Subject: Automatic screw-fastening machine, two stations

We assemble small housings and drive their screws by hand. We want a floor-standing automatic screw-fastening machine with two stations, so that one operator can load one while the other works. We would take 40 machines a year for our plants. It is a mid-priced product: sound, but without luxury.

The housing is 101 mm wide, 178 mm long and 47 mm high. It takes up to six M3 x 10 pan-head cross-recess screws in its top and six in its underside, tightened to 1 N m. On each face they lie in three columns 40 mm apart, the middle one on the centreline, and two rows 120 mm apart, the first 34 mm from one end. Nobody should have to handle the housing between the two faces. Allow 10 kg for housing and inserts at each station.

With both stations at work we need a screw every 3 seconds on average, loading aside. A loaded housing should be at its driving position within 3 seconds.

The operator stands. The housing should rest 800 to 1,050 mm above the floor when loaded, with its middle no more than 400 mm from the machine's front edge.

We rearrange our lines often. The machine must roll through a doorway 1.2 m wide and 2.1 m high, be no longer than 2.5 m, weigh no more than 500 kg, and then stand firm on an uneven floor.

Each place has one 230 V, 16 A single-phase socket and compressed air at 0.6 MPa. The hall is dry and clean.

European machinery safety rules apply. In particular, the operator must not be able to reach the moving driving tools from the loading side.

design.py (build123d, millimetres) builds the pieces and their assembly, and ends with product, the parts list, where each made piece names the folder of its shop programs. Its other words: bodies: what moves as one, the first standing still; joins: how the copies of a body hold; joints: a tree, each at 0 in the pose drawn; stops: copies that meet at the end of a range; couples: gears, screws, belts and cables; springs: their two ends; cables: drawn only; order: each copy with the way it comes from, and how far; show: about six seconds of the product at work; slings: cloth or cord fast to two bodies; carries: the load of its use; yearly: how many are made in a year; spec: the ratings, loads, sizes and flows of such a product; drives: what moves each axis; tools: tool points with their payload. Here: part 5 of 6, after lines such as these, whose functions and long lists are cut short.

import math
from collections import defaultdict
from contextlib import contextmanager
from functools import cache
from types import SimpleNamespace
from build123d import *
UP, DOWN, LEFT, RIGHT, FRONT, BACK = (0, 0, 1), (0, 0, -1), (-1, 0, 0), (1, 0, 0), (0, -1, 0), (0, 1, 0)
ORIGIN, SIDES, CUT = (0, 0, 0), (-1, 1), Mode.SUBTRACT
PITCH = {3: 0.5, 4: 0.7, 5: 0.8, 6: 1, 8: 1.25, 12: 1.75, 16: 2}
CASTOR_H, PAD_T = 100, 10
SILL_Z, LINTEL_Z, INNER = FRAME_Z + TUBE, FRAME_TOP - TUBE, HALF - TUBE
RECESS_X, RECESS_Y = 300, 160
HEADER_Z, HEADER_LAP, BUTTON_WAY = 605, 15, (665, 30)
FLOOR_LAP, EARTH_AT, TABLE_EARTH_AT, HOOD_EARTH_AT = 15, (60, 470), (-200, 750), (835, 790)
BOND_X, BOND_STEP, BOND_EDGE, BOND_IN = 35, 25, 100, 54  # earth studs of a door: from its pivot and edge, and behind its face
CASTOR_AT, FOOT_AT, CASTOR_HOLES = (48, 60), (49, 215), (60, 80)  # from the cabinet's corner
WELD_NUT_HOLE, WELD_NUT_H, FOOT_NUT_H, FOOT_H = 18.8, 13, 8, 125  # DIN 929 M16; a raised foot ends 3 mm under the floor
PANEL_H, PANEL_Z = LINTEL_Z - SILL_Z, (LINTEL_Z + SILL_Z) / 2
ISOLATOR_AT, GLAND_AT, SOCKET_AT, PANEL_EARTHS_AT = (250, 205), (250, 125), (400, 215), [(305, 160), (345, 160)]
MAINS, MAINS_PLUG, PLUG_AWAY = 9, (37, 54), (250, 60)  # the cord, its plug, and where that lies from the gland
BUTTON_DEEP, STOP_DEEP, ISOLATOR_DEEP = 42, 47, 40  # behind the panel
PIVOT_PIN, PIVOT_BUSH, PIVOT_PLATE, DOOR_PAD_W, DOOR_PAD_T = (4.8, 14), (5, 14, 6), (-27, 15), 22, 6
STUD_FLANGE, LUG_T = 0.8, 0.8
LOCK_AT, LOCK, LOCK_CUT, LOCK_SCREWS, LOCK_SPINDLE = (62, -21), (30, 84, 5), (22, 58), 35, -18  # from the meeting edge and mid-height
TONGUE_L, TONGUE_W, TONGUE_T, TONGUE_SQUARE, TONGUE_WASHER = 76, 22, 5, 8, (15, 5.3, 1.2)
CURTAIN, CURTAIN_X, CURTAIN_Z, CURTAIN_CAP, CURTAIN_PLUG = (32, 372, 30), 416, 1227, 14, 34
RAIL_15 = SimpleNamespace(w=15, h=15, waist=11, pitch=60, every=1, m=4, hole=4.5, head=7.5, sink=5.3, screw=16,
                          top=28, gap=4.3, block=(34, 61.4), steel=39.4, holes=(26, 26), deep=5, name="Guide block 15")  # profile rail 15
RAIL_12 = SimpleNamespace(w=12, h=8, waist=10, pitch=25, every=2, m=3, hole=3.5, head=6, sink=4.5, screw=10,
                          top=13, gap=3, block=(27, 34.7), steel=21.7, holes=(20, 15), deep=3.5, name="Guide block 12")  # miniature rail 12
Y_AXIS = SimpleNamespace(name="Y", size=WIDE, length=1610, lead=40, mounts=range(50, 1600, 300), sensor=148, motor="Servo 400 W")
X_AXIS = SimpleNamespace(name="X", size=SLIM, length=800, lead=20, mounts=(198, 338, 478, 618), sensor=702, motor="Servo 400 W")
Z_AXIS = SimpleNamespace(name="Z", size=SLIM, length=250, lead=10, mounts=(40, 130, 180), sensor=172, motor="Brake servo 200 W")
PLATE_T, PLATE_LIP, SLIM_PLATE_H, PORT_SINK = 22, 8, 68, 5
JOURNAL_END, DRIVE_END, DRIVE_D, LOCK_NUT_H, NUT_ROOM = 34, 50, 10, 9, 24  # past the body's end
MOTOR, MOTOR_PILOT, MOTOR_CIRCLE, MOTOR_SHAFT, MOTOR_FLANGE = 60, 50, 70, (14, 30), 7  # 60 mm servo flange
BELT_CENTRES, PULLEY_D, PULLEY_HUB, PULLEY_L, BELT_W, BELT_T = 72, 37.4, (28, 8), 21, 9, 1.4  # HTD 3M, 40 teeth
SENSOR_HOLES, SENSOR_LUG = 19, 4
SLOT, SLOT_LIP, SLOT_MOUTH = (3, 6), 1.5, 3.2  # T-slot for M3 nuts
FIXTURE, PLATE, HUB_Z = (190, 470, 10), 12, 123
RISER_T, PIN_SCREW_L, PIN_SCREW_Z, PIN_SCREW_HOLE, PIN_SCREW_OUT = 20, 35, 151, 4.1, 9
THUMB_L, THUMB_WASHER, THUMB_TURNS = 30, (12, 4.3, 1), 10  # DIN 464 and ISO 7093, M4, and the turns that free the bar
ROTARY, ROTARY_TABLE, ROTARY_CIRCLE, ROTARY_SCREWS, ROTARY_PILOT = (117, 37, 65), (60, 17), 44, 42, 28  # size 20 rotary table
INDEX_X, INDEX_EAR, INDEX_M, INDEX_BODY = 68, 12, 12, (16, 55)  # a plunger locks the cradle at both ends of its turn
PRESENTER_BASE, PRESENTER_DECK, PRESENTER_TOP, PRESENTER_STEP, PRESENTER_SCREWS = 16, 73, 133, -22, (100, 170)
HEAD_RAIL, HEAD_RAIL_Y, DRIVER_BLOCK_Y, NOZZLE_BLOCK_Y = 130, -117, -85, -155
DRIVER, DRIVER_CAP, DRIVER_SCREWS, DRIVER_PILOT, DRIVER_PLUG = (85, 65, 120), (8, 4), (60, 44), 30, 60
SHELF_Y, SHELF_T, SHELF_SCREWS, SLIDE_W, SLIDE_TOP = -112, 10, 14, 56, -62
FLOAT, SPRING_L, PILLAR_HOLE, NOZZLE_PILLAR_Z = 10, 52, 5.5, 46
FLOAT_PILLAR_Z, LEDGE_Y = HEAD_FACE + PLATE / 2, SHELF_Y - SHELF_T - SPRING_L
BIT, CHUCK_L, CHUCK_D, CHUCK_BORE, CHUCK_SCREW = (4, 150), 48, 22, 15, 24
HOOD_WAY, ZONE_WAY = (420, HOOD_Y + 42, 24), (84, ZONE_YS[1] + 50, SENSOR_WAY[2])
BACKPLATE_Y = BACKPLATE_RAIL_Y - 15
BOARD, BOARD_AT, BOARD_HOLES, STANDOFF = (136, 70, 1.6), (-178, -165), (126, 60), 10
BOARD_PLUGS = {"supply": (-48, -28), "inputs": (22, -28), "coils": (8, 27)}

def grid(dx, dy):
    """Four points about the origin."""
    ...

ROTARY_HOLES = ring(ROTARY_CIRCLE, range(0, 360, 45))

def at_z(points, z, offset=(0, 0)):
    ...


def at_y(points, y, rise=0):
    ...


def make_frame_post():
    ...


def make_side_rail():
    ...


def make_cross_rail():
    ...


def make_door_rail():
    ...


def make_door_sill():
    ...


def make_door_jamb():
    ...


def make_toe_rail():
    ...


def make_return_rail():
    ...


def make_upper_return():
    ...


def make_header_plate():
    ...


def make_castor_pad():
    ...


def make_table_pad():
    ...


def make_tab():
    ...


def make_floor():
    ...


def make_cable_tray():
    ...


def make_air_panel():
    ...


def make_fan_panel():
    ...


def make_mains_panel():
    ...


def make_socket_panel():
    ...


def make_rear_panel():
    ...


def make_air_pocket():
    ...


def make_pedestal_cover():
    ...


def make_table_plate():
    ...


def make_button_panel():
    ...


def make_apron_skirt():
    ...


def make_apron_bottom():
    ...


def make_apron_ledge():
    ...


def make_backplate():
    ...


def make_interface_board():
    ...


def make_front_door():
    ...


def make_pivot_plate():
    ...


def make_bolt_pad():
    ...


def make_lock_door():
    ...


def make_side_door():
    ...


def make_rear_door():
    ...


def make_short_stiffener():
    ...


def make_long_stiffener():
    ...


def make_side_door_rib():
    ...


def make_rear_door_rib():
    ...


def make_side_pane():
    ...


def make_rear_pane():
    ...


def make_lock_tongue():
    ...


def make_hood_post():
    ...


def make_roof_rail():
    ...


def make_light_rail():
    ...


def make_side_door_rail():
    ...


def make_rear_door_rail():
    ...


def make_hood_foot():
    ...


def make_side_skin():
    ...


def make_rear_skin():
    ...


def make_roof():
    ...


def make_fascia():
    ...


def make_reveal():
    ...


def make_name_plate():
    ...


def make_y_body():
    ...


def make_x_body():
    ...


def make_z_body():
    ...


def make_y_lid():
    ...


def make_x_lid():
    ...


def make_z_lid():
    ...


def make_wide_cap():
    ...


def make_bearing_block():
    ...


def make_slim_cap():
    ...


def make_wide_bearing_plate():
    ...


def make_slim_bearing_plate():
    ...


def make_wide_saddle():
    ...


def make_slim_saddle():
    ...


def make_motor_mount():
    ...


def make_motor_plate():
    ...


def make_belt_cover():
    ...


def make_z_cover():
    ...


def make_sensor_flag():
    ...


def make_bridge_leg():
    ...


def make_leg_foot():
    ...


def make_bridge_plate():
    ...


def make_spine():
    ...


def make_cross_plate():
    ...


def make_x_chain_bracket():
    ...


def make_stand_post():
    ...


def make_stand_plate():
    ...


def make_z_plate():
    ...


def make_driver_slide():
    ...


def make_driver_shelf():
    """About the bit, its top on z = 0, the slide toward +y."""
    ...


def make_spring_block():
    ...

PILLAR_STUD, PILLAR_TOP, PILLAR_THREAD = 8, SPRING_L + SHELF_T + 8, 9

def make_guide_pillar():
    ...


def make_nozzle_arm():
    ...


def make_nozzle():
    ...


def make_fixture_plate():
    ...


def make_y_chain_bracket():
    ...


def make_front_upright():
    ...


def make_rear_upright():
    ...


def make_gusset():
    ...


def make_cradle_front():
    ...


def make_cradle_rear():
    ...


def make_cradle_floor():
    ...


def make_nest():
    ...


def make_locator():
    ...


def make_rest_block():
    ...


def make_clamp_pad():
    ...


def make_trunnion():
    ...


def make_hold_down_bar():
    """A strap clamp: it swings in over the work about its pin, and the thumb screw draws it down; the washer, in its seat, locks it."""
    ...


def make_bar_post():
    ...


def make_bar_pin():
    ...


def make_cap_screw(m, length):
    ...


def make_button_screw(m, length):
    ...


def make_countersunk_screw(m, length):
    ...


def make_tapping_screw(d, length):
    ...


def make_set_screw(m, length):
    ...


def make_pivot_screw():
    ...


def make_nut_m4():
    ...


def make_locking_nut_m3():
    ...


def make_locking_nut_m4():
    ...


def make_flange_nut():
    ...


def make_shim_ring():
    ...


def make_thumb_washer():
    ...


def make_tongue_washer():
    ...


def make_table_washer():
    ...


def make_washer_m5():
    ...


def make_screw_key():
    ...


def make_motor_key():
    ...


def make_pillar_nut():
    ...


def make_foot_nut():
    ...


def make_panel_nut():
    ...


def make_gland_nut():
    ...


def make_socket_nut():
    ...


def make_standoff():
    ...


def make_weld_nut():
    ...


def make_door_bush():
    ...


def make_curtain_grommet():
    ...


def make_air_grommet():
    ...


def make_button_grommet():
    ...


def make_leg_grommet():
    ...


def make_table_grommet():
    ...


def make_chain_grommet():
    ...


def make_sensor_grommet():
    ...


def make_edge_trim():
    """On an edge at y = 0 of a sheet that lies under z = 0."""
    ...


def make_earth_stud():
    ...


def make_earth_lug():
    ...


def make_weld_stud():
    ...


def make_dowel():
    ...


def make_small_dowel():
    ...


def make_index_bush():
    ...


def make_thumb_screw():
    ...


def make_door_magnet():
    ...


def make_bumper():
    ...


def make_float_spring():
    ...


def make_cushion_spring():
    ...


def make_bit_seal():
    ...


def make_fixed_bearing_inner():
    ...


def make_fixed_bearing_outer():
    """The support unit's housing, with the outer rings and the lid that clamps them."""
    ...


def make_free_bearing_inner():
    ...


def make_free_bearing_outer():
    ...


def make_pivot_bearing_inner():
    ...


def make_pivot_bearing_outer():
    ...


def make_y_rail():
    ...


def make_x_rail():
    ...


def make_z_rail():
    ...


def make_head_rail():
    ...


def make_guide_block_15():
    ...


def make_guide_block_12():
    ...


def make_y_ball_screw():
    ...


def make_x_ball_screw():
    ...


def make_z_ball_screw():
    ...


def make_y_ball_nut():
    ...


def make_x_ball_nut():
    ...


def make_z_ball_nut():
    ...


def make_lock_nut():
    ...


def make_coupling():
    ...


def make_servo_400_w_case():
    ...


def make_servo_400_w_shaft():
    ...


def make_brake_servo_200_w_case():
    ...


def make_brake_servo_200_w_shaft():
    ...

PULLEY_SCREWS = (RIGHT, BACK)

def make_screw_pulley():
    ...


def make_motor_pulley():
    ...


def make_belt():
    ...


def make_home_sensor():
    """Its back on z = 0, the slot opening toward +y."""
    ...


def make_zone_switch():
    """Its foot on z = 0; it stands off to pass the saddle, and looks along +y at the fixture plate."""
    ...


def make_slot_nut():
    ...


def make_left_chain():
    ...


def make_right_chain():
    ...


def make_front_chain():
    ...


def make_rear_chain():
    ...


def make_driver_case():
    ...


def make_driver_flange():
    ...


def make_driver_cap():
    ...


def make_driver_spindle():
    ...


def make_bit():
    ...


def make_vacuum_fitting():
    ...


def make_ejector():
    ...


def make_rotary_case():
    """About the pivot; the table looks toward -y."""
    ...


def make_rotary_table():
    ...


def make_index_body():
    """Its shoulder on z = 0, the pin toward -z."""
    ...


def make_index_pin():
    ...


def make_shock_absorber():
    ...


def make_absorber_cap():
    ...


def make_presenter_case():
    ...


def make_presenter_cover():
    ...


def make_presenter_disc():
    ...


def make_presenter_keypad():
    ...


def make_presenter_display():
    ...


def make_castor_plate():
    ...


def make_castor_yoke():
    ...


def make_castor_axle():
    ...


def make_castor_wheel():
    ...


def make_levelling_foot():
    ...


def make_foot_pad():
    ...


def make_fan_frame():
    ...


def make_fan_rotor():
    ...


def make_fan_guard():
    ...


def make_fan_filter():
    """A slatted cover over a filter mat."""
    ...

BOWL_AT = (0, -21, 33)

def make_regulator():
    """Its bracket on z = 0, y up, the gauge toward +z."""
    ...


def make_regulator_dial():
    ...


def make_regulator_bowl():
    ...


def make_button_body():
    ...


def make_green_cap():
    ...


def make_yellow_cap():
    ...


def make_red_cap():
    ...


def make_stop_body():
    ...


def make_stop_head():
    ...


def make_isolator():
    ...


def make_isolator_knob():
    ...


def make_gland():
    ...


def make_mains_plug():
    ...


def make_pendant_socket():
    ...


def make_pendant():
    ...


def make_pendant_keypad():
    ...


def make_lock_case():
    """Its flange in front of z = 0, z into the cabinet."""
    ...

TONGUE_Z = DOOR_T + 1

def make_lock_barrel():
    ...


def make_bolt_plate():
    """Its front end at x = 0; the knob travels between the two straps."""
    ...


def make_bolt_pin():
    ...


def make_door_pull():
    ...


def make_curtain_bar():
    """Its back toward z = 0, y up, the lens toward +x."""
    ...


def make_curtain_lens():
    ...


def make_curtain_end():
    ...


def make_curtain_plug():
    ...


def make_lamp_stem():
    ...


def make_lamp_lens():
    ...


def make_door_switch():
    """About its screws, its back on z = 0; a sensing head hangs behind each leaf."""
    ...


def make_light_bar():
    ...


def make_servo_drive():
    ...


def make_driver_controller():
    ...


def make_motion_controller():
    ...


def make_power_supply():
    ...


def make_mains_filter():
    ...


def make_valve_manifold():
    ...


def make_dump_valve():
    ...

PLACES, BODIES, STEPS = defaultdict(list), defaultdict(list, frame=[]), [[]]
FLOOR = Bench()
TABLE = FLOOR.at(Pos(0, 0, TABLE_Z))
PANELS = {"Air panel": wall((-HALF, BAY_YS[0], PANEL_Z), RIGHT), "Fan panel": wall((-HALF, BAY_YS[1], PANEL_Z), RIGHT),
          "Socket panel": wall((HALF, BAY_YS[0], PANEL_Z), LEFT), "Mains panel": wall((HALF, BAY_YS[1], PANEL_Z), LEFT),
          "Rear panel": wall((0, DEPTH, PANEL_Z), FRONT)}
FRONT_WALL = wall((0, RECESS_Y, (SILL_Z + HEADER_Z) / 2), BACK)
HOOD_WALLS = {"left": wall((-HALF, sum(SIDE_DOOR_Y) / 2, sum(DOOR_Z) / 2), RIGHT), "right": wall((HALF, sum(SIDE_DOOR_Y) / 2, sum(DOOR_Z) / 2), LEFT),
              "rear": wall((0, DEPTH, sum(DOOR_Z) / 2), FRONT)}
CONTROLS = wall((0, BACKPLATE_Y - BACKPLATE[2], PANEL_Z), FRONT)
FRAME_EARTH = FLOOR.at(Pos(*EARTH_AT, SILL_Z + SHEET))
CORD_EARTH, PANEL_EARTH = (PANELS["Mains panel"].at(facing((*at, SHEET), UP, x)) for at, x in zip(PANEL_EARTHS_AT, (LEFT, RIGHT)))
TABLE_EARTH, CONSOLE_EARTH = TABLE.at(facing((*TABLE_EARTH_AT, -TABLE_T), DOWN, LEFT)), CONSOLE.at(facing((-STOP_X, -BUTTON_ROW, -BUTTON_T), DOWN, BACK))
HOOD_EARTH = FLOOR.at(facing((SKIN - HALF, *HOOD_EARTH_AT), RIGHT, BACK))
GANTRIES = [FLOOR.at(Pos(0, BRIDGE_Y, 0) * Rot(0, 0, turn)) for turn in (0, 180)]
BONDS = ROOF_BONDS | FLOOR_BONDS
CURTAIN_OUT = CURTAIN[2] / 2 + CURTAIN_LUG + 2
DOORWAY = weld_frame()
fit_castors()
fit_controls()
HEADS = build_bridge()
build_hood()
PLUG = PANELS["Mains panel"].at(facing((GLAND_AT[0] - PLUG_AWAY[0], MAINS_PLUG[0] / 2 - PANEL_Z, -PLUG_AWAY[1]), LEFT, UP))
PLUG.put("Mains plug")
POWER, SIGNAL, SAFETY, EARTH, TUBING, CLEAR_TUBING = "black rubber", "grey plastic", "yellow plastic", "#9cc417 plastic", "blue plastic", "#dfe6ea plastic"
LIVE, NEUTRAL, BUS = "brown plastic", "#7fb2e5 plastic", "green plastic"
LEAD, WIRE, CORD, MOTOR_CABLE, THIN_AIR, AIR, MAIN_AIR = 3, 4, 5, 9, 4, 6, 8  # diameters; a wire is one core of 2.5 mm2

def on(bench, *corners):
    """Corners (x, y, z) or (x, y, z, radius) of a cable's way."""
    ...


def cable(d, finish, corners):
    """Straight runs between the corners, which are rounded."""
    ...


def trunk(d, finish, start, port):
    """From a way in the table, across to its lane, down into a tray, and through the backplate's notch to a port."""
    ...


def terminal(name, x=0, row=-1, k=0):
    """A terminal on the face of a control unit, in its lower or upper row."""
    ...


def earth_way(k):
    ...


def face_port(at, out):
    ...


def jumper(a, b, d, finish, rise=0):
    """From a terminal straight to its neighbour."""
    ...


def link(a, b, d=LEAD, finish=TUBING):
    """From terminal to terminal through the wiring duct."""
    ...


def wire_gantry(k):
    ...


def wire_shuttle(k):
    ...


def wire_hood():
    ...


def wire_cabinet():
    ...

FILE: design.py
def wire_mains():
    def lug(bench, *onward, rise=STUD_FLANGE + 2.6):
        return on(bench, (0, 18, rise), (0, 40, rise), *onward)

    mains, (x, y), (_, above), out = PANELS["Mains panel"], GLAND_AT, ISOLATOR_AT, -PLUG_AWAY[1]
    cable(MAINS, POWER, on(PLUG, ORIGIN, (0, 0, -PLUG_AWAY[0])) + on(mains, (x, y, out), (x, y, 20)))
    for s, colour in zip(SIDES, (LIVE, NEUTRAL)):  # the cord's cores
        cable(LEAD, colour, on(mains, (x + 2 * s, y + 1, 20), (x + 2 * s, y + 1, 52), (x + 4 * s, above - 7, 52), (x + 4 * s, above - 7, ISOLATOR_DEEP)))
    cable(LEAD, EARTH, on(mains, (x, y - 2, 20), (x, y - 2, 45)) + lug(CORD_EARTH, (0, 40, 45))[::-1])
    lead, port = on(mains, (x, above + 2, ISOLATOR_DEEP), (x, above + 2, 72), (x, 7 - PANEL_H / 2, 72)), face_port(terminal("Breaker"), 85)
    (x, _, z), (_, y, rise) = lead[-1][1], port[0][1]  # the unfiltered mains keep to the floor, and pass round the backplate's edge
    cable(MAINS, POWER, lead + on(FLOOR, (x, BACKPLATE_Y + 200, z), (INNER + 10, BACKPLATE_Y + 60, rise), (INNER + 10, y, rise)) + port)
    cable(WIRE, EARTH, lug(FRAME_EARTH, (0, 40, 40), (-40, -20, 80)) + face_port(earth_way(10), 115))
    hood = lug(HOOD_EARTH) + on(FLOOR, (-HOOD_WAY[0], HOOD_WAY[1] - 6, HOOD_EARTH_AT[1] + 40))
    for k, start in ((9, lug(PANEL_EARTH)), (7, lug(TABLE_EARTH, rise=2.6)), (6, hood)):
        trunk(WIRE, EARTH, start, face_port(earth_way(k), 100))
    port, z = face_port(earth_way(8), 115), BUTTON_WAY[0] - 7
    cable(WIRE, EARTH, lug(CONSOLE_EARTH, (0, 90, 30)) + on(FLOOR, (-220, RECESS_Y / 2, z), (-4, RECESS_Y / 2, z), (-4, port[0][1].Y, z)) + port)
    for strap in BONDS.values():  # each hangs in a loop that lets its door open, or its panel be set down
        cable(WIRE, EARTH, lug(strap.loose, (0, 40, BOND_IN + 40)) + lug(strap.fixed, (0, 40, 45))[::-1])


def wire_backplate():
    def plug(name, x=0):
        return BOARD_AT[0] + BOARD_PLUGS[name][0] + x, BOARD_AT[1] + BOARD_PLUGS[name][1], STANDOFF + BOARD[2]

    def drive(k, x, row=-1):
        """The eight drives, from left to right."""
        return terminal("Driver controller", x, row, k - 3) if k in (3, 4) else terminal("Servo drive", x, row, k if k < 3 else k - 2)

    def relay(x):
        return terminal("Safety relay", x, 1)

    for e, colour in ((-2.5, LIVE), (2.5, NEUTRAL)):
        link(terminal("Breaker", 3 * e, 1), terminal("Mains filter", 10 + e), WIRE, colour)
        link(terminal("Mains filter", e - 10), terminal("Terminal block", 20 + e, 1), WIRE, colour)
        link(terminal("Terminal block", e - 20, 1), terminal("Power supply", 40 + e, 1), WIRE, colour)
        link(terminal("Terminal block", e, 1), terminal("Contactor", 10 + e, 1, 1), WIRE, colour)
        jumper(terminal("Contactor", e, -1, 1), terminal("Contactor", -e), WIRE, colour, 3 + e)
        for k, x in ((3, -8), (4, 8)):
            link(terminal("Contactor", x + e, 1), drive(k, e - 2 * x), WIRE, colour)
        for k in (0, 1, 2, 4, 5, 6):
            jumper(drive(k, 10 - e), drive(k + 1, e - 10), WIRE, colour, 3 + e)
    for k, way in enumerate((0, 1, 2, 3, 12, 13, 14, 15)):
        link(earth_way(way), drive(k, -2.5), WIRE, EARTH)
    link(earth_way(16), terminal("Mains filter"), WIRE, EARTH)
    link(earth_way(4), terminal("Power supply", 20, 1), WIRE, EARTH)
    for k in range(7):
        jumper(drive(k, 10, 1), drive(k + 1, -10, 1), CORD, BUS)
    jumper(terminal("Motion controller", -80, 1), drive(3, 18, 0.85), CORD, BUS)
    for k, x in ((2, -18), (3, -13), (4, -8), (5, -3)):  # stop and safe torque off: each Y drive has its own lead, and the others are looped
        link(relay(x), drive(k, 2.5), finish=SAFETY)
    for a, b in ((0, 1), (1, 3), (4, 6), (6, 7)):
        jumper(drive(a, 3, 0.85), drive(b, -3, 0.85), LEAD, SAFETY)
    for a, b in ((terminal("Power supply", -60, 1), relay(-31)), (terminal("Power supply", -30, 1), terminal("Motion controller", 30)), (relay(2), terminal("Motion controller", 65)),
                 (relay(-27), terminal("Dump valve", 10, 1)), (relay(-23), plug("supply")), (relay(7), terminal("Contactor", -18, 1)), (relay(22), terminal("Contactor", -2, 1, 1)),
                 (terminal("Motion controller", -75), plug("inputs")), (plug("coils", 8), terminal("Valve manifold", 66, 0)),
                 (plug("coils", -21), drive(0, -10)), (plug("coils", -13), drive(7, 10))):
        link(a, b)


for station in range(2):
    wire_gantry(station)
    wire_shuttle(station)
wire_hood()
wire_cabinet()
wire_mains()
wire_backplate()


# ---------------------------------------------------------------- list of pieces

def thread(male, d, start, end, pitch=None):
    ends = [list(p) if isinstance(p, tuple) else [0, 0, p] for p in (start, end)]
    return {"male": male, "d": d, "pitch": pitch or PITCH[d], "from": ends[0], "to": ends[1]}


def taps(d, points, out, depth):
    return [thread(False, d, p, tuple(Vector(p) - Vector(out) * depth)) for p in points]


def pulley_taps(bore):
    hub, h = PULLEY_HUB
    return [tap for out in PULLEY_SCREWS for tap in taps(4, [(out[0] * hub / 2, out[1] * hub / 2, h / 2)], out, (hub - bore) / 2)]


def made(material, finish, *names):
    return {name: {"folder": name.lower().replace(" ", "_"), "material": material, "finish": finish} for name in names}


def bought(what, material, *parts):
    """The parts of one unit: name, finish, grams and threads."""
    return {name: {"bought": what, "material": material, "finish": finish, "grams": grams, **({"threads": threads} if threads else {})} for name, finish, grams, *threads in parts}


PAINT, ALUMINIUM, BLACK, STEEL = "#d3d0c6 paint", "aluminium", "black plastic", "bright steel"
SCREW_STANDARDS = {"Cap screw": "ISO4762", "Button screw": "ISO7380", "Countersunk screw": "ISO10642", "Set screw": "ISO4026", "Tapping screw": "TAPPING"}
PIECES = {
    **made("mild steel S235", PAINT, "Frame post", "Side rail", "Cross rail", "Door rail", "Door sill", "Door jamb", "Toe rail", "Return rail", "Upper return", "Castor pad", "Table pad", "Tab",
           "Apron ledge", "Hood post", "Roof rail", "Light rail", "Side door rail", "Rear door rail", "Hood foot", "Pivot plate", "Bolt pad"),
    **made("steel DC01", PAINT, "Header plate", "Floor", "Cable tray", *PANELS, "Air pocket", "Pedestal cover", "Button panel", "Apron skirt", "Apron bottom", "Front door", "Lock door", "Side door",
           "Rear door", "Short stiffener", "Long stiffener", "Side door rib", "Rear door rib", "Side skin", "Rear skin", "Roof", "Fascia", "Reveal"),
    **made("galvanised steel DX51D", "zinc steel", "Backplate"),
    **made("stainless steel 304", "stainless steel", "Belt cover", "Z cover", "Sensor flag", "X chain bracket", "Y chain bracket", "Lock tongue"),
    **made("stainless steel 301", "stainless steel", "Float spring", "Cushion spring"),
    **made("stainless steel 303", "stainless steel", "Guide pillar", "Nozzle", "Trunnion", "Bar post", "Bar pin"),
    **made("aluminium 6061-T6", PAINT, "Table plate"),
    **made("aluminium 6063-T6", ALUMINIUM, "Y body", "X body", "Z body", "Y lid", "X lid", "Z lid", "Bridge leg", "Spine"),
    **made("aluminium 6061-T6", ALUMINIUM, "Wide cap", "Slim cap", "Bearing block", "Wide bearing plate", "Slim bearing plate", "Wide saddle", "Slim saddle", "Motor mount", "Motor plate",
           "Leg foot", "Bridge plate", "Cross plate", "Stand post", "Stand plate", "Z plate", "Driver slide", "Driver shelf", "Spring block", "Nozzle arm", "Fixture plate",
           "Front upright", "Rear upright", "Gusset", "Cradle front", "Cradle rear", "Cradle floor"),
    **made("acrylic", "#1257c4 plastic", "Side pane", "Rear pane"), **made("acrylic", "white plastic", "Name plate"), **made("acrylic", "clear", "Hold down bar"),
    **made("acetal (POM)", BLACK, "Nest", "Rest block"), **made("acetal (POM)", "#efe9cf plastic", "Locator"), **made("foam", "#e8e8e4 plastic", "Clamp pad"), **made("FR4", "green plastic", "Interface board"),
    **{name: {"bought": f"{SCREW_STANDARDS[kind]} {size}"} for name in PLACES for kind, _, size in [name.rpartition(" ")] if kind in SCREW_STANDARDS},
    **{name: {"bought": what} for name, what in (("Nut M4", "ISO4032 M4"), ("Locking nut M3", "ISO10511 M3"), ("Locking nut M4", "ISO10511 M4"), ("Pillar nut", "ISO7040 M5"), ("Foot nut", "ISO4035 M16"),
                                                 ("Dowel", "ISO2338 6x16"), ("Small dowel", "ISO2338 4x16"), ("Washer M5", "ISO7089 M5"), ("Bit seal", "ORING 4x1.5"), ("Free bearing inner", "BEARING 6000"),
                                                 ("Free bearing outer", "BEARING 6000"), ("Pivot bearing inner", "BEARING 6003"), ("Pivot bearing outer", "BEARING 6003"))},
    **bought("fixed bearing support unit FK12, with a preloaded 7001 pair", "bearing steel", ("Fixed bearing inner", STEEL, 30), ("Fixed bearing outer", "blackened steel", 200)),
    **bought("parallel key 3 x 3 x 12, DIN 6885 A", "steel", ("Screw key", STEEL, 0.8)),
    **bought("parallel key 5 x 5 x 16, DIN 6885 A", "steel", ("Motor key", STEEL, 2.9)),
    **bought("hardened bush 6 x 10 x 10, DIN 179", "steel", ("Index bush", "ground steel", 3.9)),
    **bought("bearing lock nut M12 x 1", "steel", ("Lock nut", "blackened steel", 9, thread(False, 12, 0, LOCK_NUT_H, 1))),
    **bought("door pivot screw M6 with a plain pin 4.8 x 14", "steel", ("Pivot screw", "zinc steel", 6, thread(True, 6, 0, -DOOR_PAD_T))),
    **bought("snap-in flanged plain bush 5 x 7 x 8, flange 14 x 2", "acetal (POM)", ("Door bush", "white plastic", 0.5)),
    **bought("open wiring grommet, groove 10 x 1.5, bore 7", "rubber", ("Curtain grommet", "black rubber", 0.4)),
    **bought("open wiring grommet, groove 14 x 1.2, bore 11", "rubber", ("Air grommet", "black rubber", 0.6)),
    **bought("open wiring grommet, groove 30 x 1.2, bore 25", "rubber", ("Button grommet", "black rubber", 1.6)),
    **bought("open wiring grommet, groove 9 x 4, bore 6", "rubber", ("Leg grommet", "black rubber", 0.5)),
    **bought("open wiring grommet, groove 24 x 12, bore 20", "rubber", ("Table grommet", "black rubber", 3)),
    **bought("open wiring grommet, groove 30 x 12, bore 26", "rubber", ("Chain grommet", "black rubber", 4)),
    **bought("open wiring grommet, groove 9 x 12, bore 6", "rubber", ("Sensor grommet", "black rubber", 0.8)),
    **bought("clip-on edge trim 5 x 9 for 2 mm sheet, cut to length", "PVC", ("Edge trim", BLACK, 35)),
    **bought("hexagon weld nut M16, DIN 929", "steel", ("Weld nut", "steel", 29, thread(False, 16, WELD_NUT_H, -1.8))),
    **bought("serrated flange nut M5, class 8, zinc plated, DIN 6923", "steel", ("Flange nut", "zinc steel", 2.1, thread(False, 5, 0, 5))),
    **bought("shim washer 17 x 24 x 2, DIN 988", "steel", ("Shim ring", STEEL, 3.5)),
    **bought("large washer M4, ISO 7093, captive type", "stainless steel", ("Thumb washer", "stainless steel", 0.8)),
    **bought("large washer M5, ISO 7093", "stainless steel", ("Tongue washer", "stainless steel", 1.5)),
    **bought("heavy hardened washer 8.4 x 23 x 4, DIN 6340", "steel", ("Table washer", "blackened steel", 11.3)),
    **bought("barrel bolt 50 x 22, straight, bolt 6, zinc steel", "steel", ("Bolt plate", "zinc steel", 8.6), ("Bolt pin", "zinc steel", 12.5)),
    **bought("European mains plug CEE 7/7, 16 A, on its cord 3 x 1.5 mm2", "PVC", ("Mains plug", BLACK, 50)),
    **bought("inductive safety switch for a double door, 24 V, two channels", "PBT", ("Door switch", "red plastic", 50)),
    **bought("inductive safety switch, 24 V, two channels, 15 mm on any metal", "PBT", ("Zone switch", BLACK, 60)),
    **bought("ring terminal M4, 2.5 mm2", "copper", ("Earth lug", "tin", 2)),
    **bought("wide-flange weld stud M4 x 10, flange 12, steel 4.8", "steel", ("Weld stud", "zinc steel", 1.6, thread(True, 4, STUD_FLANGE, 10)),
             ("Earth stud", "copper", 1.6, thread(True, 4, STUD_FLANGE, 10))),
    **bought("socket head cap screw M4 x 35, threaded up to the head", "stainless steel", ("Pin screw", "stainless steel", 4, thread(True, 4, 0, -PIN_SCREW_L))),
    **bought("knurled thumb screw M4 x 30, with collar, head 16 x 9.5", "stainless steel", ("Thumb screw", "stainless steel", 10.3, thread(True, 4, 0, -THUMB_L))),
    **bought("hexagon standoff M3 x 10, male-female", "brass", ("Standoff", "brass", 2, thread(True, 3, 0, -6), thread(False, 3, STANDOFF, STANDOFF - 7))),
    **bought("panel nut M22 x 1", "brass", ("Panel nut", "chrome", 8, thread(False, 22, 0, 5, 1))),
    **bought("lock nut M20 x 1.5", "PA6", ("Gland nut", BLACK, 2, thread(False, 20, 0, 5, 1.5))),
    **bought("panel nut M16 x 1", "brass", ("Socket nut", "chrome", 3, thread(False, 16, 0, 3, 1))),
    **bought("cable gland M20 x 1.5 with cord grip", "PA6", ("Gland", BLACK, 10, thread(True, 20, 0, -10, 1.5))),
    **bought("circular connector GX16, 8 pins, socket with its angled plug", "zinc", ("Pendant socket", "chrome", 25, thread(True, 16, 0, -12, 1))),
    **bought("pot magnet 16 x 6.5 with M4 stud, 30 N", "steel", ("Door magnet", "zinc steel", 10, thread(True, 4, 0, -6))),
    **bought("urethane bumper 14 x 25 with M4 stud", "polyurethane on steel", ("Bumper", "#d9a441 plastic", 6, thread(True, 4, 0, -5))),
    **bought("profile rail and carriages 15, standard, cut to length, 11.4 kN", "bearing steel", ("Y rail", "ground steel", 2305),
             ("Guide block 15", "ground steel", 180, *taps(4, at_z(grid(*RAIL_15.holes), RAIL_15.top), UP, RAIL_15.deep))),
    **bought("profile rail and carriages miniature 12, standard, cut to length, 2.84 kN", "bearing steel", ("X rail", "ground steel", 507), ("Z rail", "ground steel", 150),
             ("Head rail", "ground steel", 85), ("Guide block 12", "ground steel", 34, *taps(3, at_z(grid(*RAIL_12.holes), RAIL_12.top), UP, RAIL_12.deep))),
    **{name: piece for a, grams, nut_grams in ((Y_AXIS, 3800, 330), (X_AXIS, 1220, 200), (Z_AXIS, 400, 200)) for name, piece in bought(
        f"ball screw and nut {a.size.screw} x {a.lead}, thread {a.length - a.size.journal} long", "bearing steel",
        (f"{a.name} ball screw", STEEL, grams, thread(True, 12, a.length + JOURNAL_END, a.length + PLATE_T, 1)), (f"{a.name} ball nut", "grey steel", nut_grams)).items()},
    **bought("disc coupling with slit clamp hubs 32 x 34, bores 10 and 14, 6 N m", "aluminium", ("Coupling", ALUMINIUM, 55)),
    **bought("AC servo motor 230 V 400 W, 1.27 N m, 3000 rpm, 60 flange, 17-bit encoder", "aluminium", ("Servo 400 W case", "black paint", 1165), ("Servo 400 W shaft", STEEL, 85)),
    **bought("AC servo motor 230 V 200 W, 0.64 N m, 3000 rpm, 60 flange, 17-bit encoder, with power-off brake", "aluminium",
             ("Brake servo 200 W case", "black paint", 1215), ("Brake servo 200 W shaft", STEEL, 85)),
    **bought("timing pulley HTD 3M, 40 teeth, 9 mm belt, bore 10 with keyway", "aluminium", ("Screw pulley", ALUMINIUM, 50, *pulley_taps(DRIVE_D))),
    **bought("timing pulley HTD 3M, 40 teeth, 9 mm belt, bore 14 with keyway", "aluminium", ("Motor pulley", ALUMINIUM, 45, *pulley_taps(MOTOR_SHAFT[0]))),
    **bought("timing belt HTD 264-3M-9", "rubber", ("Belt", "black rubber", 6)),
    **bought("slotted photo sensor 24 V, 5 mm gap", "PBT", ("Home sensor", BLACK, 8)),
    **bought("slot nut, two M3 threads", "steel", ("Slot nut", "zinc steel", 3, *taps(3, [(s * SENSOR_HOLES / 2, 0, 0) for s in SIDES], UP, SLOT[0] - 0.4))),
    **bought("cable drag chain 15 x 32, R42, with end brackets", "PA6", ("Left chain", BLACK, 300), ("Right chain", BLACK, 300)),
    **bought("cable drag chain 19 x 38, R70, with end brackets", "PA6", ("Front chain", BLACK, 310), ("Rear chain", BLACK, 280)),
    **bought("servo screwdriver 230 V 100 W, planetary gear, 2.5 N m, 1000 rpm, with torque sensor", "aluminium", ("Driver case", "#3f9a2c paint", 950), ("Driver cap", BLACK, 60),
             ("Driver flange", "black paint", 110, *taps(4, at_z(grid(*DRIVER_SCREWS), 0), DOWN, DRIVER_CAP[0] - 1)),
             ("Driver spindle", STEEL, 130, *taps(3, [(CHUCK_D / 2, 0, -CHUCK_SCREW)], RIGHT, 9))),
    **bought("screwdriver bit PH1, 4 mm shank with flat, 150 long, hardened", "tool steel", ("Bit", "grey steel", 14)),
    **bought("push-in fitting M5 for 6 mm tube", "brass", ("Vacuum fitting", "chrome", 5, thread(True, 5, 0, -3.5))),
    **bought("vacuum ejector with filter and 24 V vacuum switch", "PBT", ("Ejector", "white plastic", 70)),
    **bought("pneumatic rotary actuator, rack and pinion, size 20, 180 degrees, with shock absorbers, reed switches and speed controllers", "aluminium", ("Rotary case", ALUMINIUM, 720),
             ("Rotary table", "grey steel", 220, *taps(4, at_y(ROTARY_HOLES, -ROTARY_TABLE[1]), FRONT, 10)), ("Shock absorber", "blackened steel", 22), ("Absorber cap", "#3a4fb4 plastic", 3)),
    **bought("pneumatic index plunger M12, pin 6 x 9 stroke, spring-extended air cylinder with reed switch", "stainless steel",
             ("Index body", "stainless steel", 70, thread(True, INDEX_M, 0, -PLATE)), ("Index pin", "ground steel", 8)),
    **bought("rotary screw presenter for M3, with stepper motor, 24 V 15 W", "steel", ("Presenter case", "#c9c9cc paint", 2500, *taps(4, at_z(grid(*PRESENTER_SCREWS), 0), DOWN, 5)),
             ("Presenter cover", "#1d2230 paint", 250), ("Presenter disc", "grey steel", 25), ("Presenter keypad", "#1f3f8f plastic", 2), ("Presenter display", "#f0202c plastic", 2)),
    **bought("low heavy-duty swivel castor, 100 high, top plate 100 x 85, 75 x 29 nylon, 250 kg", "steel", ("Castor plate", "black paint", 310), ("Castor yoke", "black paint", 260), ("Castor wheel", BLACK, 120),
             ("Castor axle", "zinc steel", 38)),
    **bought("levelling foot M16 x 100, base 60", "steel", ("Levelling foot", "chrome", 330, thread(True, 16, 26, FOOT_H)), ("Foot pad", "#c8551e plastic", 25)),
    **bought("axial fan 120 x 120 x 25, with brushless motor, 24 V 4 W", "PBT", ("Fan frame", BLACK, 100), ("Fan rotor", BLACK, 70)),
    **bought("wire finger guard 120", "steel", ("Fan guard", "chrome", 35)),
    **bought("finger guard 120 with filter mat", "ABS", ("Fan filter", BLACK, 55)),
    **bought("air service unit: filter regulator G1/4 with gauge and shut-off valve, 10 bar", "aluminium",
             ("Regulator", "black paint", 300, thread(False, 30, BOWL_AT, (0, BOWL_AT[1] + 10, BOWL_AT[2]), 1.5)), ("Regulator dial", "white plastic", 3), ("Regulator bowl", "#b5281e plastic", 40, thread(True, 30, 0, -8, 1.5))),
    **bought("panel push button switch 22 mm, momentary, 1 NO + 1 NC, 5 A", "stainless steel", ("Button body", "chrome", 35, thread(True, 22, 0, -20, 1)),
             ("Green cap", "#2f9a62 plastic", 2), ("Yellow cap", "#f0c060 plastic", 2), ("Red cap", "#d84860 plastic", 2)),
    **bought("emergency stop button 22 mm, low 40 mm head, twist release, 2 NC", "PA6", ("Stop body", "#f08a1e plastic", 40, thread(True, 22, 0, -20, 1)), ("Stop head", "#c81e32 plastic", 14)),
    **bought("rotary isolator switch 230 V 20 A, two poles, shrouded terminals", "PA6", ("Isolator", "yellow plastic", 70, thread(True, 22, 0, -20, 1)), ("Isolator knob", "red plastic", 10)),
    **bought("teach pendant 24 V 2 W", "ABS", ("Pendant", BLACK, 230), ("Pendant keypad", "#5a6478 plastic", 10)),
    **bought("flush cabinet lock with lift handle and detent", "zinc", ("Lock case", "chrome", 110, *taps(3, [(0, s * LOCK_SCREWS, 0) for s in SIDES], UP, 4.4)),
             ("Lock barrel", "chrome", 30, thread(False, 5, TONGUE_Z + TONGUE_T - 0.2, TONGUE_Z + TONGUE_T - 10))),
    **bought("snap-in flush pull 100 x 28", "ABS", ("Door pull", "#bdb9aa plastic", 10)),
    **bought("safety light curtain 24 V 3 W, 360 mm field, 14 mm resolution", "aluminium", ("Curtain bar", "#e0a800 paint", 380), ("Curtain lens", BLACK, 15),
             ("Curtain end", BLACK, 25, thread(False, 8, (0, CURTAIN[1] / 2 + CURTAIN_CAP, CURTAIN_OUT), (0, CURTAIN[1] / 2 + CURTAIN_CAP - 8, CURTAIN_OUT), 1))),
    **bought("sensor plug M8, four pins", "PVC", ("Curtain plug", BLACK, 8, thread(True, 8, 0, -6, 1))),
    **bought("three-colour signal lamp 24 V 3 W, 50 mm, folding foot", "PC", ("Lamp stem", "white plastic", 130, thread(True, 22, 0, -12, 1)), ("Lamp lens", "#ffe81e plastic", 50)),
    **bought("LED light bar 24 V 8 W, 600 long", "aluminium", ("Light bar", "white plastic", 220)),
    **bought("servo drive 230 V 400 W, 2.8 A, 8.5 A peak, with safe torque off", "PC V0", ("Servo drive", "dark grey plastic", 800)),
    **bought("screwdriver controller 230 V 100 W, with safe torque off", "steel", ("Driver controller", "black paint", 1000)),
    **bought("eight-axis motion controller 24 V 10 W", "steel", ("Motion controller", "grey paint", 700)),
    **bought("enclosed power supply 24 V 150 W, 6.5 A, with mounting ears", "aluminium", ("Power supply", ALUMINIUM, 480)),
    **bought("mains filter 250 V 16 A", "steel", ("Mains filter", "zinc steel", 250)),
    **bought("manifold with six solenoid valves 24 V 2.5 W: two 5/3 with open centre, two 3/2 normally shut, two 3/2 normally open", "aluminium", ("Valve manifold", ALUMINIUM, 1100)),
    **bought("monitored 3/2 solenoid dump valve G1/4 with soft start and silencer, 24 V 4 W", "aluminium", ("Dump valve", ALUMINIUM, 280)),
    **bought("slotted wiring duct 40 x 60, 880 long", "PVC", ("Wiring duct", "grey plastic", 260)),
    **bought("earth terminal bar, 17 push-in ways for 2.5 mm2", "brass", ("Earth bar", "brass", 110)),
    **bought("top hat rail 35 x 7.5, EN 60715, 360 long", "steel", ("Mounting rail", "zinc steel", 124)),
    **bought("rail terminal block, 14 ways, clip-on", "PA6 V0", ("Terminal block", "grey plastic", 130)),
    **bought("configurable safety relay 24 V, 20 inputs, 8 two-channel outputs of 2 A, two-hand function, clip-on", "PA6 V0", ("Safety relay", "yellow plastic", 450)),
    **bought("contactor 18 A, coil 24 V, clip-on", "PA6 V0", ("Contactor", "dark grey plastic", 480)),
    **bought("circuit breaker C16 with 30 mA residual current trip, type F, two poles, clip-on", "PA6 V0", ("Breaker", "white plastic", 220)),
}
PIECES["Castor pad"]["threads"] = taps(8, at_z(grid(*CASTOR_HOLES), PAD_T / 2, CASTOR_AT), UP, PAD_T)
PIECES["Guide pillar"]["threads"] = [thread(True, 5, -PILLAR_STUD, 0), thread(True, 5, PILLAR_TOP, PILLAR_TOP - PILLAR_THREAD)]
PIECES["Driver slide"]["threads"] = taps(5, [(0, SLIDE_TOP - DRIVER_BLOCK_Y, PLATE / 2)], BACK, 10)
PIECES["Nozzle arm"]["threads"] = taps(5, [(0, LEDGE_Y, NOZZLE_PILLAR_Z)], BACK, 9)


def copies(name, piece):
    return [place * piece for place in PLACES[name]]


if __name__ == "__main__":
    assembly = Compound(children=[
        *copies("Frame post", make_frame_post()),  # Frame post
        *copies("Side rail", make_side_rail()),  # Side rail
        *copies("Cross rail", make_cross_rail()),  # Cross rail
        *copies("Door rail", make_door_rail()),  # Door rail
        *copies("Door sill", make_door_sill()),  # Door sill
        *copies("Door jamb", make_door_jamb()),  # Door jamb
        *copies("Toe rail", make_toe_rail()),  # Toe rail
        *copies("Return rail", make_return_rail()),  # Return rail
        *copies("Upper return", make_upper_return()),  # Upper return
        *copies("Castor pad", make_castor_pad()),  # Castor pad
        *copies("Table pad", make_table_pad()),  # Table pad
        *copies("Tab", make_tab()),  # Tab
        *copies("Apron ledge", make_apron_ledge()),  # Apron ledge
        *copies("Hood post", make_hood_post()),  # Hood post
        *copies("Roof rail", make_roof_rail()),  # Roof rail
        *copies("Light rail", make_light_rail()),  # Light rail
        *copies("Side door rail", make_side_door_rail()),  # Side door rail
        *copies("Rear door rail", make_rear_door_rail()),  # Rear door rail
        *copies("Hood foot", make_hood_foot()),  # Hood foot
        *copies("Pivot plate", make_pivot_plate()),  # Pivot plate
        *copies("Bolt pad", make_bolt_pad()),  # Bolt pad
        *copies("Header plate", make_header_plate()),  # Header plate
        *copies("Floor", make_floor()),  # Floor
        *copies("Cable tray", make_cable_tray()),  # Cable tray
        *copies("Air panel", make_air_panel()),  # Air panel
        *copies("Fan panel", make_fan_panel()),  # Fan panel
        *copies("Socket panel", make_socket_panel()),  # Socket panel
        *copies("Mains panel", make_mains_panel()),  # Mains panel
        *copies("Rear panel", make_rear_panel()),  # Rear panel
        *copies("Air pocket", make_air_pocket()),  # Air pocket
        *copies("Pedestal cover", make_pedestal_cover()),  # Pedestal cover
        *copies("Button panel", make_button_panel()),  # Button panel
        *copies("Apron skirt", make_apron_skirt()),  # Apron skirt
        *copies("Apron bottom", make_apron_bottom()),  # Apron bottom
        *copies("Front door", make_front_door()),  # Front door
        *copies("Lock door", make_lock_door()),  # Lock door
        *copies("Side door", make_side_door()),  # Side door
        *copies("Rear door", make_rear_door()),  # Rear door
        *copies("Short stiffener", make_short_stiffener()),  # Short stiffener
        *copies("Long stiffener", make_long_stiffener()),  # Long stiffener
        *copies("Side door rib", make_side_door_rib()),  # Side door rib
        *copies("Rear door rib", make_rear_door_rib()),  # Rear door rib
        *copies("Side skin", make_side_skin()),  # Side skin
        *copies("Rear skin", make_rear_skin()),  # Rear skin
        *copies("Roof", make_roof()),  # Roof
        *copies("Fascia", make_fascia()),  # Fascia
        *copies("Reveal", make_reveal()),  # Reveal
        *copies("Backplate", make_backplate()),  # Backplate
        *copies("Belt cover", make_belt_cover()),  # Belt cover
        *copies("Z cover", make_z_cover()),  # Z cover
        *copies("Sensor flag", make_sensor_flag()),  # Sensor flag
        *copies("X chain bracket", make_x_chain_bracket()),  # X chain bracket
        *copies("Y chain bracket", make_y_chain_bracket()),  # Y chain bracket
        *copies("Lock tongue", make_lock_tongue()),  # Lock tongue
        *copies("Float spring", make_float_spring()),  # Float spring
        *copies("Cushion spring", make_cushion_spring()),  # Cushion spring
        *copies("Guide pillar", make_guide_pillar()),  # Guide pillar
        *copies("Nozzle", make_nozzle()),  # Nozzle
        *copies("Trunnion", make_trunnion()),  # Trunnion
        *copies("Bar post", make_bar_post()),  # Bar post
        *copies("Bar pin", make_bar_pin()),  # Bar pin
        *copies("Table plate", make_table_plate()),  # Table plate
        *copies("Y body", make_y_body()),  # Y body
        *copies("X body", make_x_body()),  # X body
        *copies("Z body", make_z_body()),  # Z body
        *copies("Y lid", make_y_lid()),  # Y lid
        *copies("X lid", make_x_lid()),  # X lid
        *copies("Z lid", make_z_lid()),  # Z lid
        *copies("Bridge leg", make_bridge_leg()),  # Bridge leg
        *copies("Spine", make_spine()),  # Spine
        *copies("Wide cap", make_wide_cap()),  # Wide cap
        *copies("Slim cap", make_slim_cap()),  # Slim cap
        *copies("Bearing block", make_bearing_block()),  # Bearing block
        *copies("Wide bearing plate", make_wide_bearing_plate()),  # Wide bearing plate
        *copies("Slim bearing plate", make_slim_bearing_plate()),  # Slim bearing plate
        *copies("Wide saddle", make_wide_saddle()),  # Wide saddle
        *copies("Slim saddle", make_slim_saddle()),  # Slim saddle
        *copies("Motor mount", make_motor_mount()),  # Motor mount
        *copies("Motor plate", make_motor_plate()),  # Motor plate
        *copies("Leg foot", make_leg_foot()),  # Leg foot
        *copies("Bridge plate", make_bridge_plate()),  # Bridge plate
        *copies("Cross plate", make_cross_plate()),  # Cross plate
        *copies("Stand post", make_stand_post()),  # Stand post
        *copies("Stand plate", make_stand_plate()),  # Stand plate
        *copies("Z plate", make_z_plate()),  # Z plate
        *copies("Driver slide", make_driver_slide()),  # Driver slide
        *copies("Driver shelf", make_driver_shelf()),  # Driver shelf
        *copies("Spring block", make_spring_block()),  # Spring block
        *copies("Nozzle arm", make_nozzle_arm()),  # Nozzle arm
        *copies("Fixture plate", make_fixture_plate()),  # Fixture plate
        *copies("Front upright", make_front_upright()),  # Front upright
        *copies("Rear upright", make_rear_upright()),  # Rear upright
        *copies("Gusset", make_gusset()),  # Gusset
        *copies("Cradle front", make_cradle_front()),  # Cradle front
        *copies("Cradle rear", make_cradle_rear()),  # Cradle rear
        *copies("Cradle floor", make_cradle_floor()),  # Cradle floor
        *copies("Rest block", make_rest_block()),  # Rest block
        *copies("Side pane", make_side_pane()),  # Side pane
        *copies("Rear pane", make_rear_pane()),  # Rear pane
        *copies("Name plate", make_name_plate()),  # Name plate
        *copies("Hold down bar", make_hold_down_bar()),  # Hold down bar
        *copies("Nest", make_nest()),  # Nest
        *copies("Locator", make_locator()),  # Locator
        *copies("Clamp pad", make_clamp_pad()),  # Clamp pad
        *copies("Interface board", make_interface_board()),  # Interface board
        *copies("Button screw M8x12", make_button_screw(8, 12)),  # Button screw M8x12
        *copies("Button screw M3x5", make_button_screw(3, 5)),  # Button screw M3x5
        *copies("Button screw M3x6", make_button_screw(3, 6)),  # Button screw M3x6
        *copies("Button screw M5x8", make_button_screw(5, 8)),  # Button screw M5x8
        *copies("Tapping screw 4.2x9.5", make_tapping_screw(4.2, 9.5)),  # Tapping screw 4.2x9.5
        *copies("Button screw M4x6", make_button_screw(4, 6)),  # Button screw M4x6
        *copies("Cap screw M8x25", make_cap_screw(8, 25)),  # Cap screw M8x25
        *copies("Button screw M4x8", make_button_screw(4, 8)),  # Button screw M4x8
        *copies("Button screw M8x16", make_button_screw(8, 16)),  # Button screw M8x16
        *copies("Button screw M6x14", make_button_screw(6, 14)),  # Button screw M6x14
        *copies("Cap screw M4x16", make_cap_screw(4, 16)),  # Cap screw M4x16
        *copies("Cap screw M4x20", make_cap_screw(4, 20)),  # Cap screw M4x20
        *copies("Cap screw M5x20", make_cap_screw(5, 20)),  # Cap screw M5x20
        *copies("Cap screw M4x25", make_cap_screw(4, 25)),  # Cap screw M4x25
        *copies("Cap screw M6x16", make_cap_screw(6, 16)),  # Cap screw M6x16
        *copies("Cap screw M4x12", make_cap_screw(4, 12)),  # Cap screw M4x12
        *copies("Cap screw M5x75", make_cap_screw(5, 75)),  # Cap screw M5x75
        *copies("Button screw M3x8", make_button_screw(3, 8)),  # Button screw M3x8
        *copies("Cap screw M5x16", make_cap_screw(5, 16)),  # Cap screw M5x16
        *copies("Cap screw M6x40", make_cap_screw(6, 40)),  # Cap screw M6x40
        *copies("Cap screw M4x30", make_cap_screw(4, 30)),  # Cap screw M4x30
        *copies("Pin screw", make_cap_screw(4, PIN_SCREW_L)),  # Pin screw
        *copies("Cap screw M3x20", make_cap_screw(3, 20)),  # Cap screw M3x20
        *copies("Button screw M4x10", make_button_screw(4, 10)),  # Button screw M4x10
        *copies("Countersunk screw M8x25", make_countersunk_screw(8, 25)),  # Countersunk screw M8x25
        *copies("Button screw M4x14", make_button_screw(4, 14)),  # Button screw M4x14
        *copies("Button screw M5x12", make_button_screw(5, 12)),  # Button screw M5x12
        *copies("Cap screw M3x10", make_cap_screw(3, 10)),  # Cap screw M3x10
        *copies("Set screw M4x6", make_set_screw(4, 6)),  # Set screw M4x6
        *copies("Countersunk screw M8x30", make_countersunk_screw(8, 30)),  # Countersunk screw M8x30
        *copies("Button screw M6x16", make_button_screw(6, 16)),  # Button screw M6x16
        *copies("Cap screw M3x25", make_cap_screw(3, 25)),  # Cap screw M3x25
        *copies("Cap screw M3x30", make_cap_screw(3, 30)),  # Cap screw M3x30
        *copies("Set screw M3x8", make_set_screw(3, 8)),  # Set screw M3x8
        *copies("Set screw M3x5", make_set_screw(3, 5)),  # Set screw M3x5
        *copies("Tapping screw 2.9x19", make_tapping_screw(2.9, 19)),  # Tapping screw 2.9x19
        *copies("Tapping screw 2.9x9.5", make_tapping_screw(2.9, 9.5)),  # Tapping screw 2.9x9.5
        *copies("Cap screw M8x16", make_cap_screw(8, 16)),  # Cap screw M8x16
        *copies("Button screw M4x40", make_button_screw(4, 40)),  # Button screw M4x40
        *copies("Nut M4", make_nut_m4()),  # Nut M4

        *copies("Locking nut M3", make_locking_nut_m3()),  # Locking nut M3
        *copies("Locking nut M4", make_locking_nut_m4()),  # Locking nut M4
        *copies("Pillar nut", make_pillar_nut()),  # Pillar nut
        *copies("Foot nut", make_foot_nut()),  # Foot nut
        *copies("Dowel", make_dowel()),  # Dowel
        *copies("Small dowel", make_small_dowel()),  # Small dowel
        *copies("Washer M5", make_washer_m5()),  # Washer M5
        *copies("Bit seal", make_bit_seal()),  # Bit seal
        *copies("Free bearing inner", make_free_bearing_inner()),  # Free bearing inner
        *copies("Free bearing outer", make_free_bearing_outer()),  # Free bearing outer
        *copies("Pivot bearing inner", make_pivot_bearing_inner()),  # Pivot bearing inner
        *copies("Pivot bearing outer", make_pivot_bearing_outer()),  # Pivot bearing outer
        *copies("Fixed bearing inner", make_fixed_bearing_inner()),  # Fixed bearing inner
        *copies("Fixed bearing outer", make_fixed_bearing_outer()),  # Fixed bearing outer
        *copies("Screw key", make_screw_key()),  # Screw key
        *copies("Motor key", make_motor_key()),  # Motor key
        *copies("Index bush", make_index_bush()),  # Index bush
        *copies("Lock nut", make_lock_nut()),  # Lock nut
        *copies("Pivot screw", make_pivot_screw()),  # Pivot screw
        *copies("Door bush", make_door_bush()),  # Door bush
        *copies("Curtain grommet", make_curtain_grommet()),  # Curtain grommet
        *copies("Air grommet", make_air_grommet()),  # Air grommet
        *copies("Button grommet", make_button_grommet()),  # Button grommet
        *copies("Leg grommet", make_leg_grommet()),  # Leg grommet
        *copies("Table grommet", make_table_grommet()),  # Table grommet
        *copies("Chain grommet", make_chain_grommet()),  # Chain grommet
        *copies("Sensor grommet", make_sensor_grommet()),  # Sensor grommet
        *copies("Edge trim", make_edge_trim()),  # Edge trim
        *copies("Weld nut", make_weld_nut()),  # Weld nut
        *copies("Flange nut", make_flange_nut()),  # Flange nut
        *copies("Shim ring", make_shim_ring()),  # Shim ring
        *copies("Thumb washer", make_thumb_washer()),  # Thumb washer
        *copies("Tongue washer", make_tongue_washer()),  # Tongue washer
        *copies("Table washer", make_table_washer()),  # Table washer
        *copies("Bolt plate", make_bolt_plate()),  # Bolt plate
        *copies("Bolt pin", make_bolt_pin()),  # Bolt pin
        *copies("Mains plug", make_mains_plug()),  # Mains plug
        *copies("Door switch", make_door_switch()),  # Door switch
        *copies("Zone switch", make_zone_switch()),  # Zone switch
        *copies("Earth lug", make_earth_lug()),  # Earth lug
        *copies("Weld stud", make_weld_stud()),  # Weld stud
        *copies("Earth stud", make_earth_stud()),  # Earth stud
        *copies("Thumb screw", make_thumb_screw()),  # Thumb screw
        *copies("Standoff", make_standoff()),  # Standoff
        *copies("Panel nut", make_panel_nut()),  # Panel nut
        *copies("Gland nut", make_gland_nut()),  # Gland nut
        *copies("Socket nut", make_socket_nut()),  # Socket nut
        *copies("Gland", make_gland()),  # Gland
        *copies("Pendant socket", make_pendant_socket()),  # Pendant socket
        *copies("Door magnet", make_door_magnet()),  # Door magnet
        *copies("Bumper", make_bumper()),  # Bumper
        *copies("Y rail", make_y_rail()),  # Y rail
        *copies("Guide block 15", make_guide_block_15()),  # Guide block 15
        *copies("X rail", make_x_rail()),  # X rail
        *copies("Z rail", make_z_rail()),  # Z rail
        *copies("Head rail", make_head_rail()),  # Head rail
        *copies("Guide block 12", make_guide_block_12()),  # Guide block 12
        *copies("Y ball screw", make_y_ball_screw()),  # Y ball screw
        *copies("Y ball nut", make_y_ball_nut()),  # Y ball nut
        *copies("X ball screw", make_x_ball_screw()),  # X ball screw
        *copies("X ball nut", make_x_ball_nut()),  # X ball nut
        *copies("Z ball screw", make_z_ball_screw()),  # Z ball screw
        *copies("Z ball nut", make_z_ball_nut()),  # Z ball nut
        *copies("Coupling", make_coupling()),  # Coupling
        *copies("Servo 400 W case", make_servo_400_w_case()),  # Servo 400 W case
        *copies("Servo 400 W shaft", make_servo_400_w_shaft()),  # Servo 400 W shaft
        *copies("Brake servo 200 W case", make_brake_servo_200_w_case()),  # Brake servo 200 W case
        *copies("Brake servo 200 W shaft", make_brake_servo_200_w_shaft()),  # Brake servo 200 W shaft
        *copies("Screw pulley", make_screw_pulley()),  # Screw pulley
        *copies("Motor pulley", make_motor_pulley()),  # Motor pulley
        *copies("Belt", make_belt()),  # Belt
        *copies("Home sensor", make_home_sensor()),  # Home sensor
        *copies("Slot nut", make_slot_nut()),  # Slot nut
        *copies("Left chain", make_left_chain()),  # Left chain
        *copies("Right chain", make_right_chain()),  # Right chain
        *copies("Front chain", make_front_chain()),  # Front chain
        *copies("Rear chain", make_rear_chain()),  # Rear chain
        *copies("Driver case", make_driver_case()),  # Driver case
        *copies("Driver cap", make_driver_cap()),  # Driver cap
        *copies("Driver flange", make_driver_flange()),  # Driver flange
        *copies("Driver spindle", make_driver_spindle()),  # Driver spindle
        *copies("Bit", make_bit()),  # Bit
        *copies("Vacuum fitting", make_vacuum_fitting()),  # Vacuum fitting
        *copies("Ejector", make_ejector()),  # Ejector
        *copies("Rotary case", make_rotary_case()),  # Rotary case
        *copies("Rotary table", make_rotary_table()),  # Rotary table
        *copies("Shock absorber", make_shock_absorber()),  # Shock absorber
        *copies("Absorber cap", make_absorber_cap()),  # Absorber cap
        *copies("Index body", make_index_body()),  # Index body
        *copies("Index pin", make_index_pin()),  # Index pin
        *copies("Presenter case", make_presenter_case()),  # Presenter case
        *copies("Presenter cover", make_presenter_cover()),  # Presenter cover
        *copies("Presenter disc", make_presenter_disc()),  # Presenter disc
        *copies("Presenter keypad", make_presenter_keypad()),  # Presenter keypad
        *copies("Presenter display", make_presenter_display()),  # Presenter display
        *copies("Castor plate", make_castor_plate()),  # Castor plate
        *copies("Castor yoke", make_castor_yoke()),  # Castor yoke
        *copies("Castor wheel", make_castor_wheel()),  # Castor wheel
        *copies("Castor axle", make_castor_axle()),  # Castor axle
        *copies("Levelling foot", make_levelling_foot()),  # Levelling foot
        *copies("Foot pad", make_foot_pad()),  # Foot pad
        *copies("Fan frame", make_fan_frame()),  # Fan frame
        *copies("Fan rotor", make_fan_rotor()),  # Fan rotor
        *copies("Fan guard", make_fan_guard()),  # Fan guard
        *copies("Fan filter", make_fan_filter()),  # Fan filter
        *copies("Regulator", make_regulator()),  # Regulator
        *copies("Regulator dial", make_regulator_dial()),  # Regulator dial
        *copies("Regulator bowl", make_regulator_bowl()),  # Regulator bowl
        *copies("Button body", make_button_body()),  # Button body
        *copies("Green cap", make_green_cap()),  # Green cap
        *copies("Yellow cap", make_yellow_cap()),  # Yellow cap
        *copies("Red cap", make_red_cap()),  # Red cap
        *copies("Stop body", make_stop_body()),  # Stop body
        *copies("Stop head", make_stop_head()),  # Stop head
        *copies("Isolator", make_isolator()),  # Isolator
        *copies("Isolator knob", make_isolator_knob()),  # Isolator knob
        *copies("Pendant", make_pendant()),  # Pendant
        *copies("Pendant keypad", make_pendant_keypad()),  # Pendant keypad
        *copies("Lock case", make_lock_case()),  # Lock case
        *copies("Lock barrel", make_lock_barrel()),  # Lock barrel
        *copies("Door pull", make_door_pull()),  # Door pull
        *copies("Curtain bar", make_curtain_bar()),  # Curtain bar
        *copies("Curtain lens", make_curtain_lens()),  # Curtain lens
        *copies("Curtain end", make_curtain_end()),  # Curtain end
        *copies("Curtain plug", make_curtain_plug()),  # Curtain plug
        *copies("Lamp stem", make_lamp_stem()),  # Lamp stem
        *copies("Lamp lens", make_lamp_lens()),  # Lamp lens
        *copies("Light bar", make_light_bar()),  # Light bar
        *copies("Servo drive", make_servo_drive()),  # Servo drive
        *copies("Driver controller", make_driver_controller()),  # Driver controller
        *copies("Motion controller", make_motion_controller()),  # Motion controller
        *copies("Power supply", make_power_supply()),  # Power supply
        *copies("Mains filter", make_mains_filter()),  # Mains filter
        *copies("Valve manifold", make_valve_manifold()),  # Valve manifold
        *copies("Dump valve", make_dump_valve()),  # Dump valve
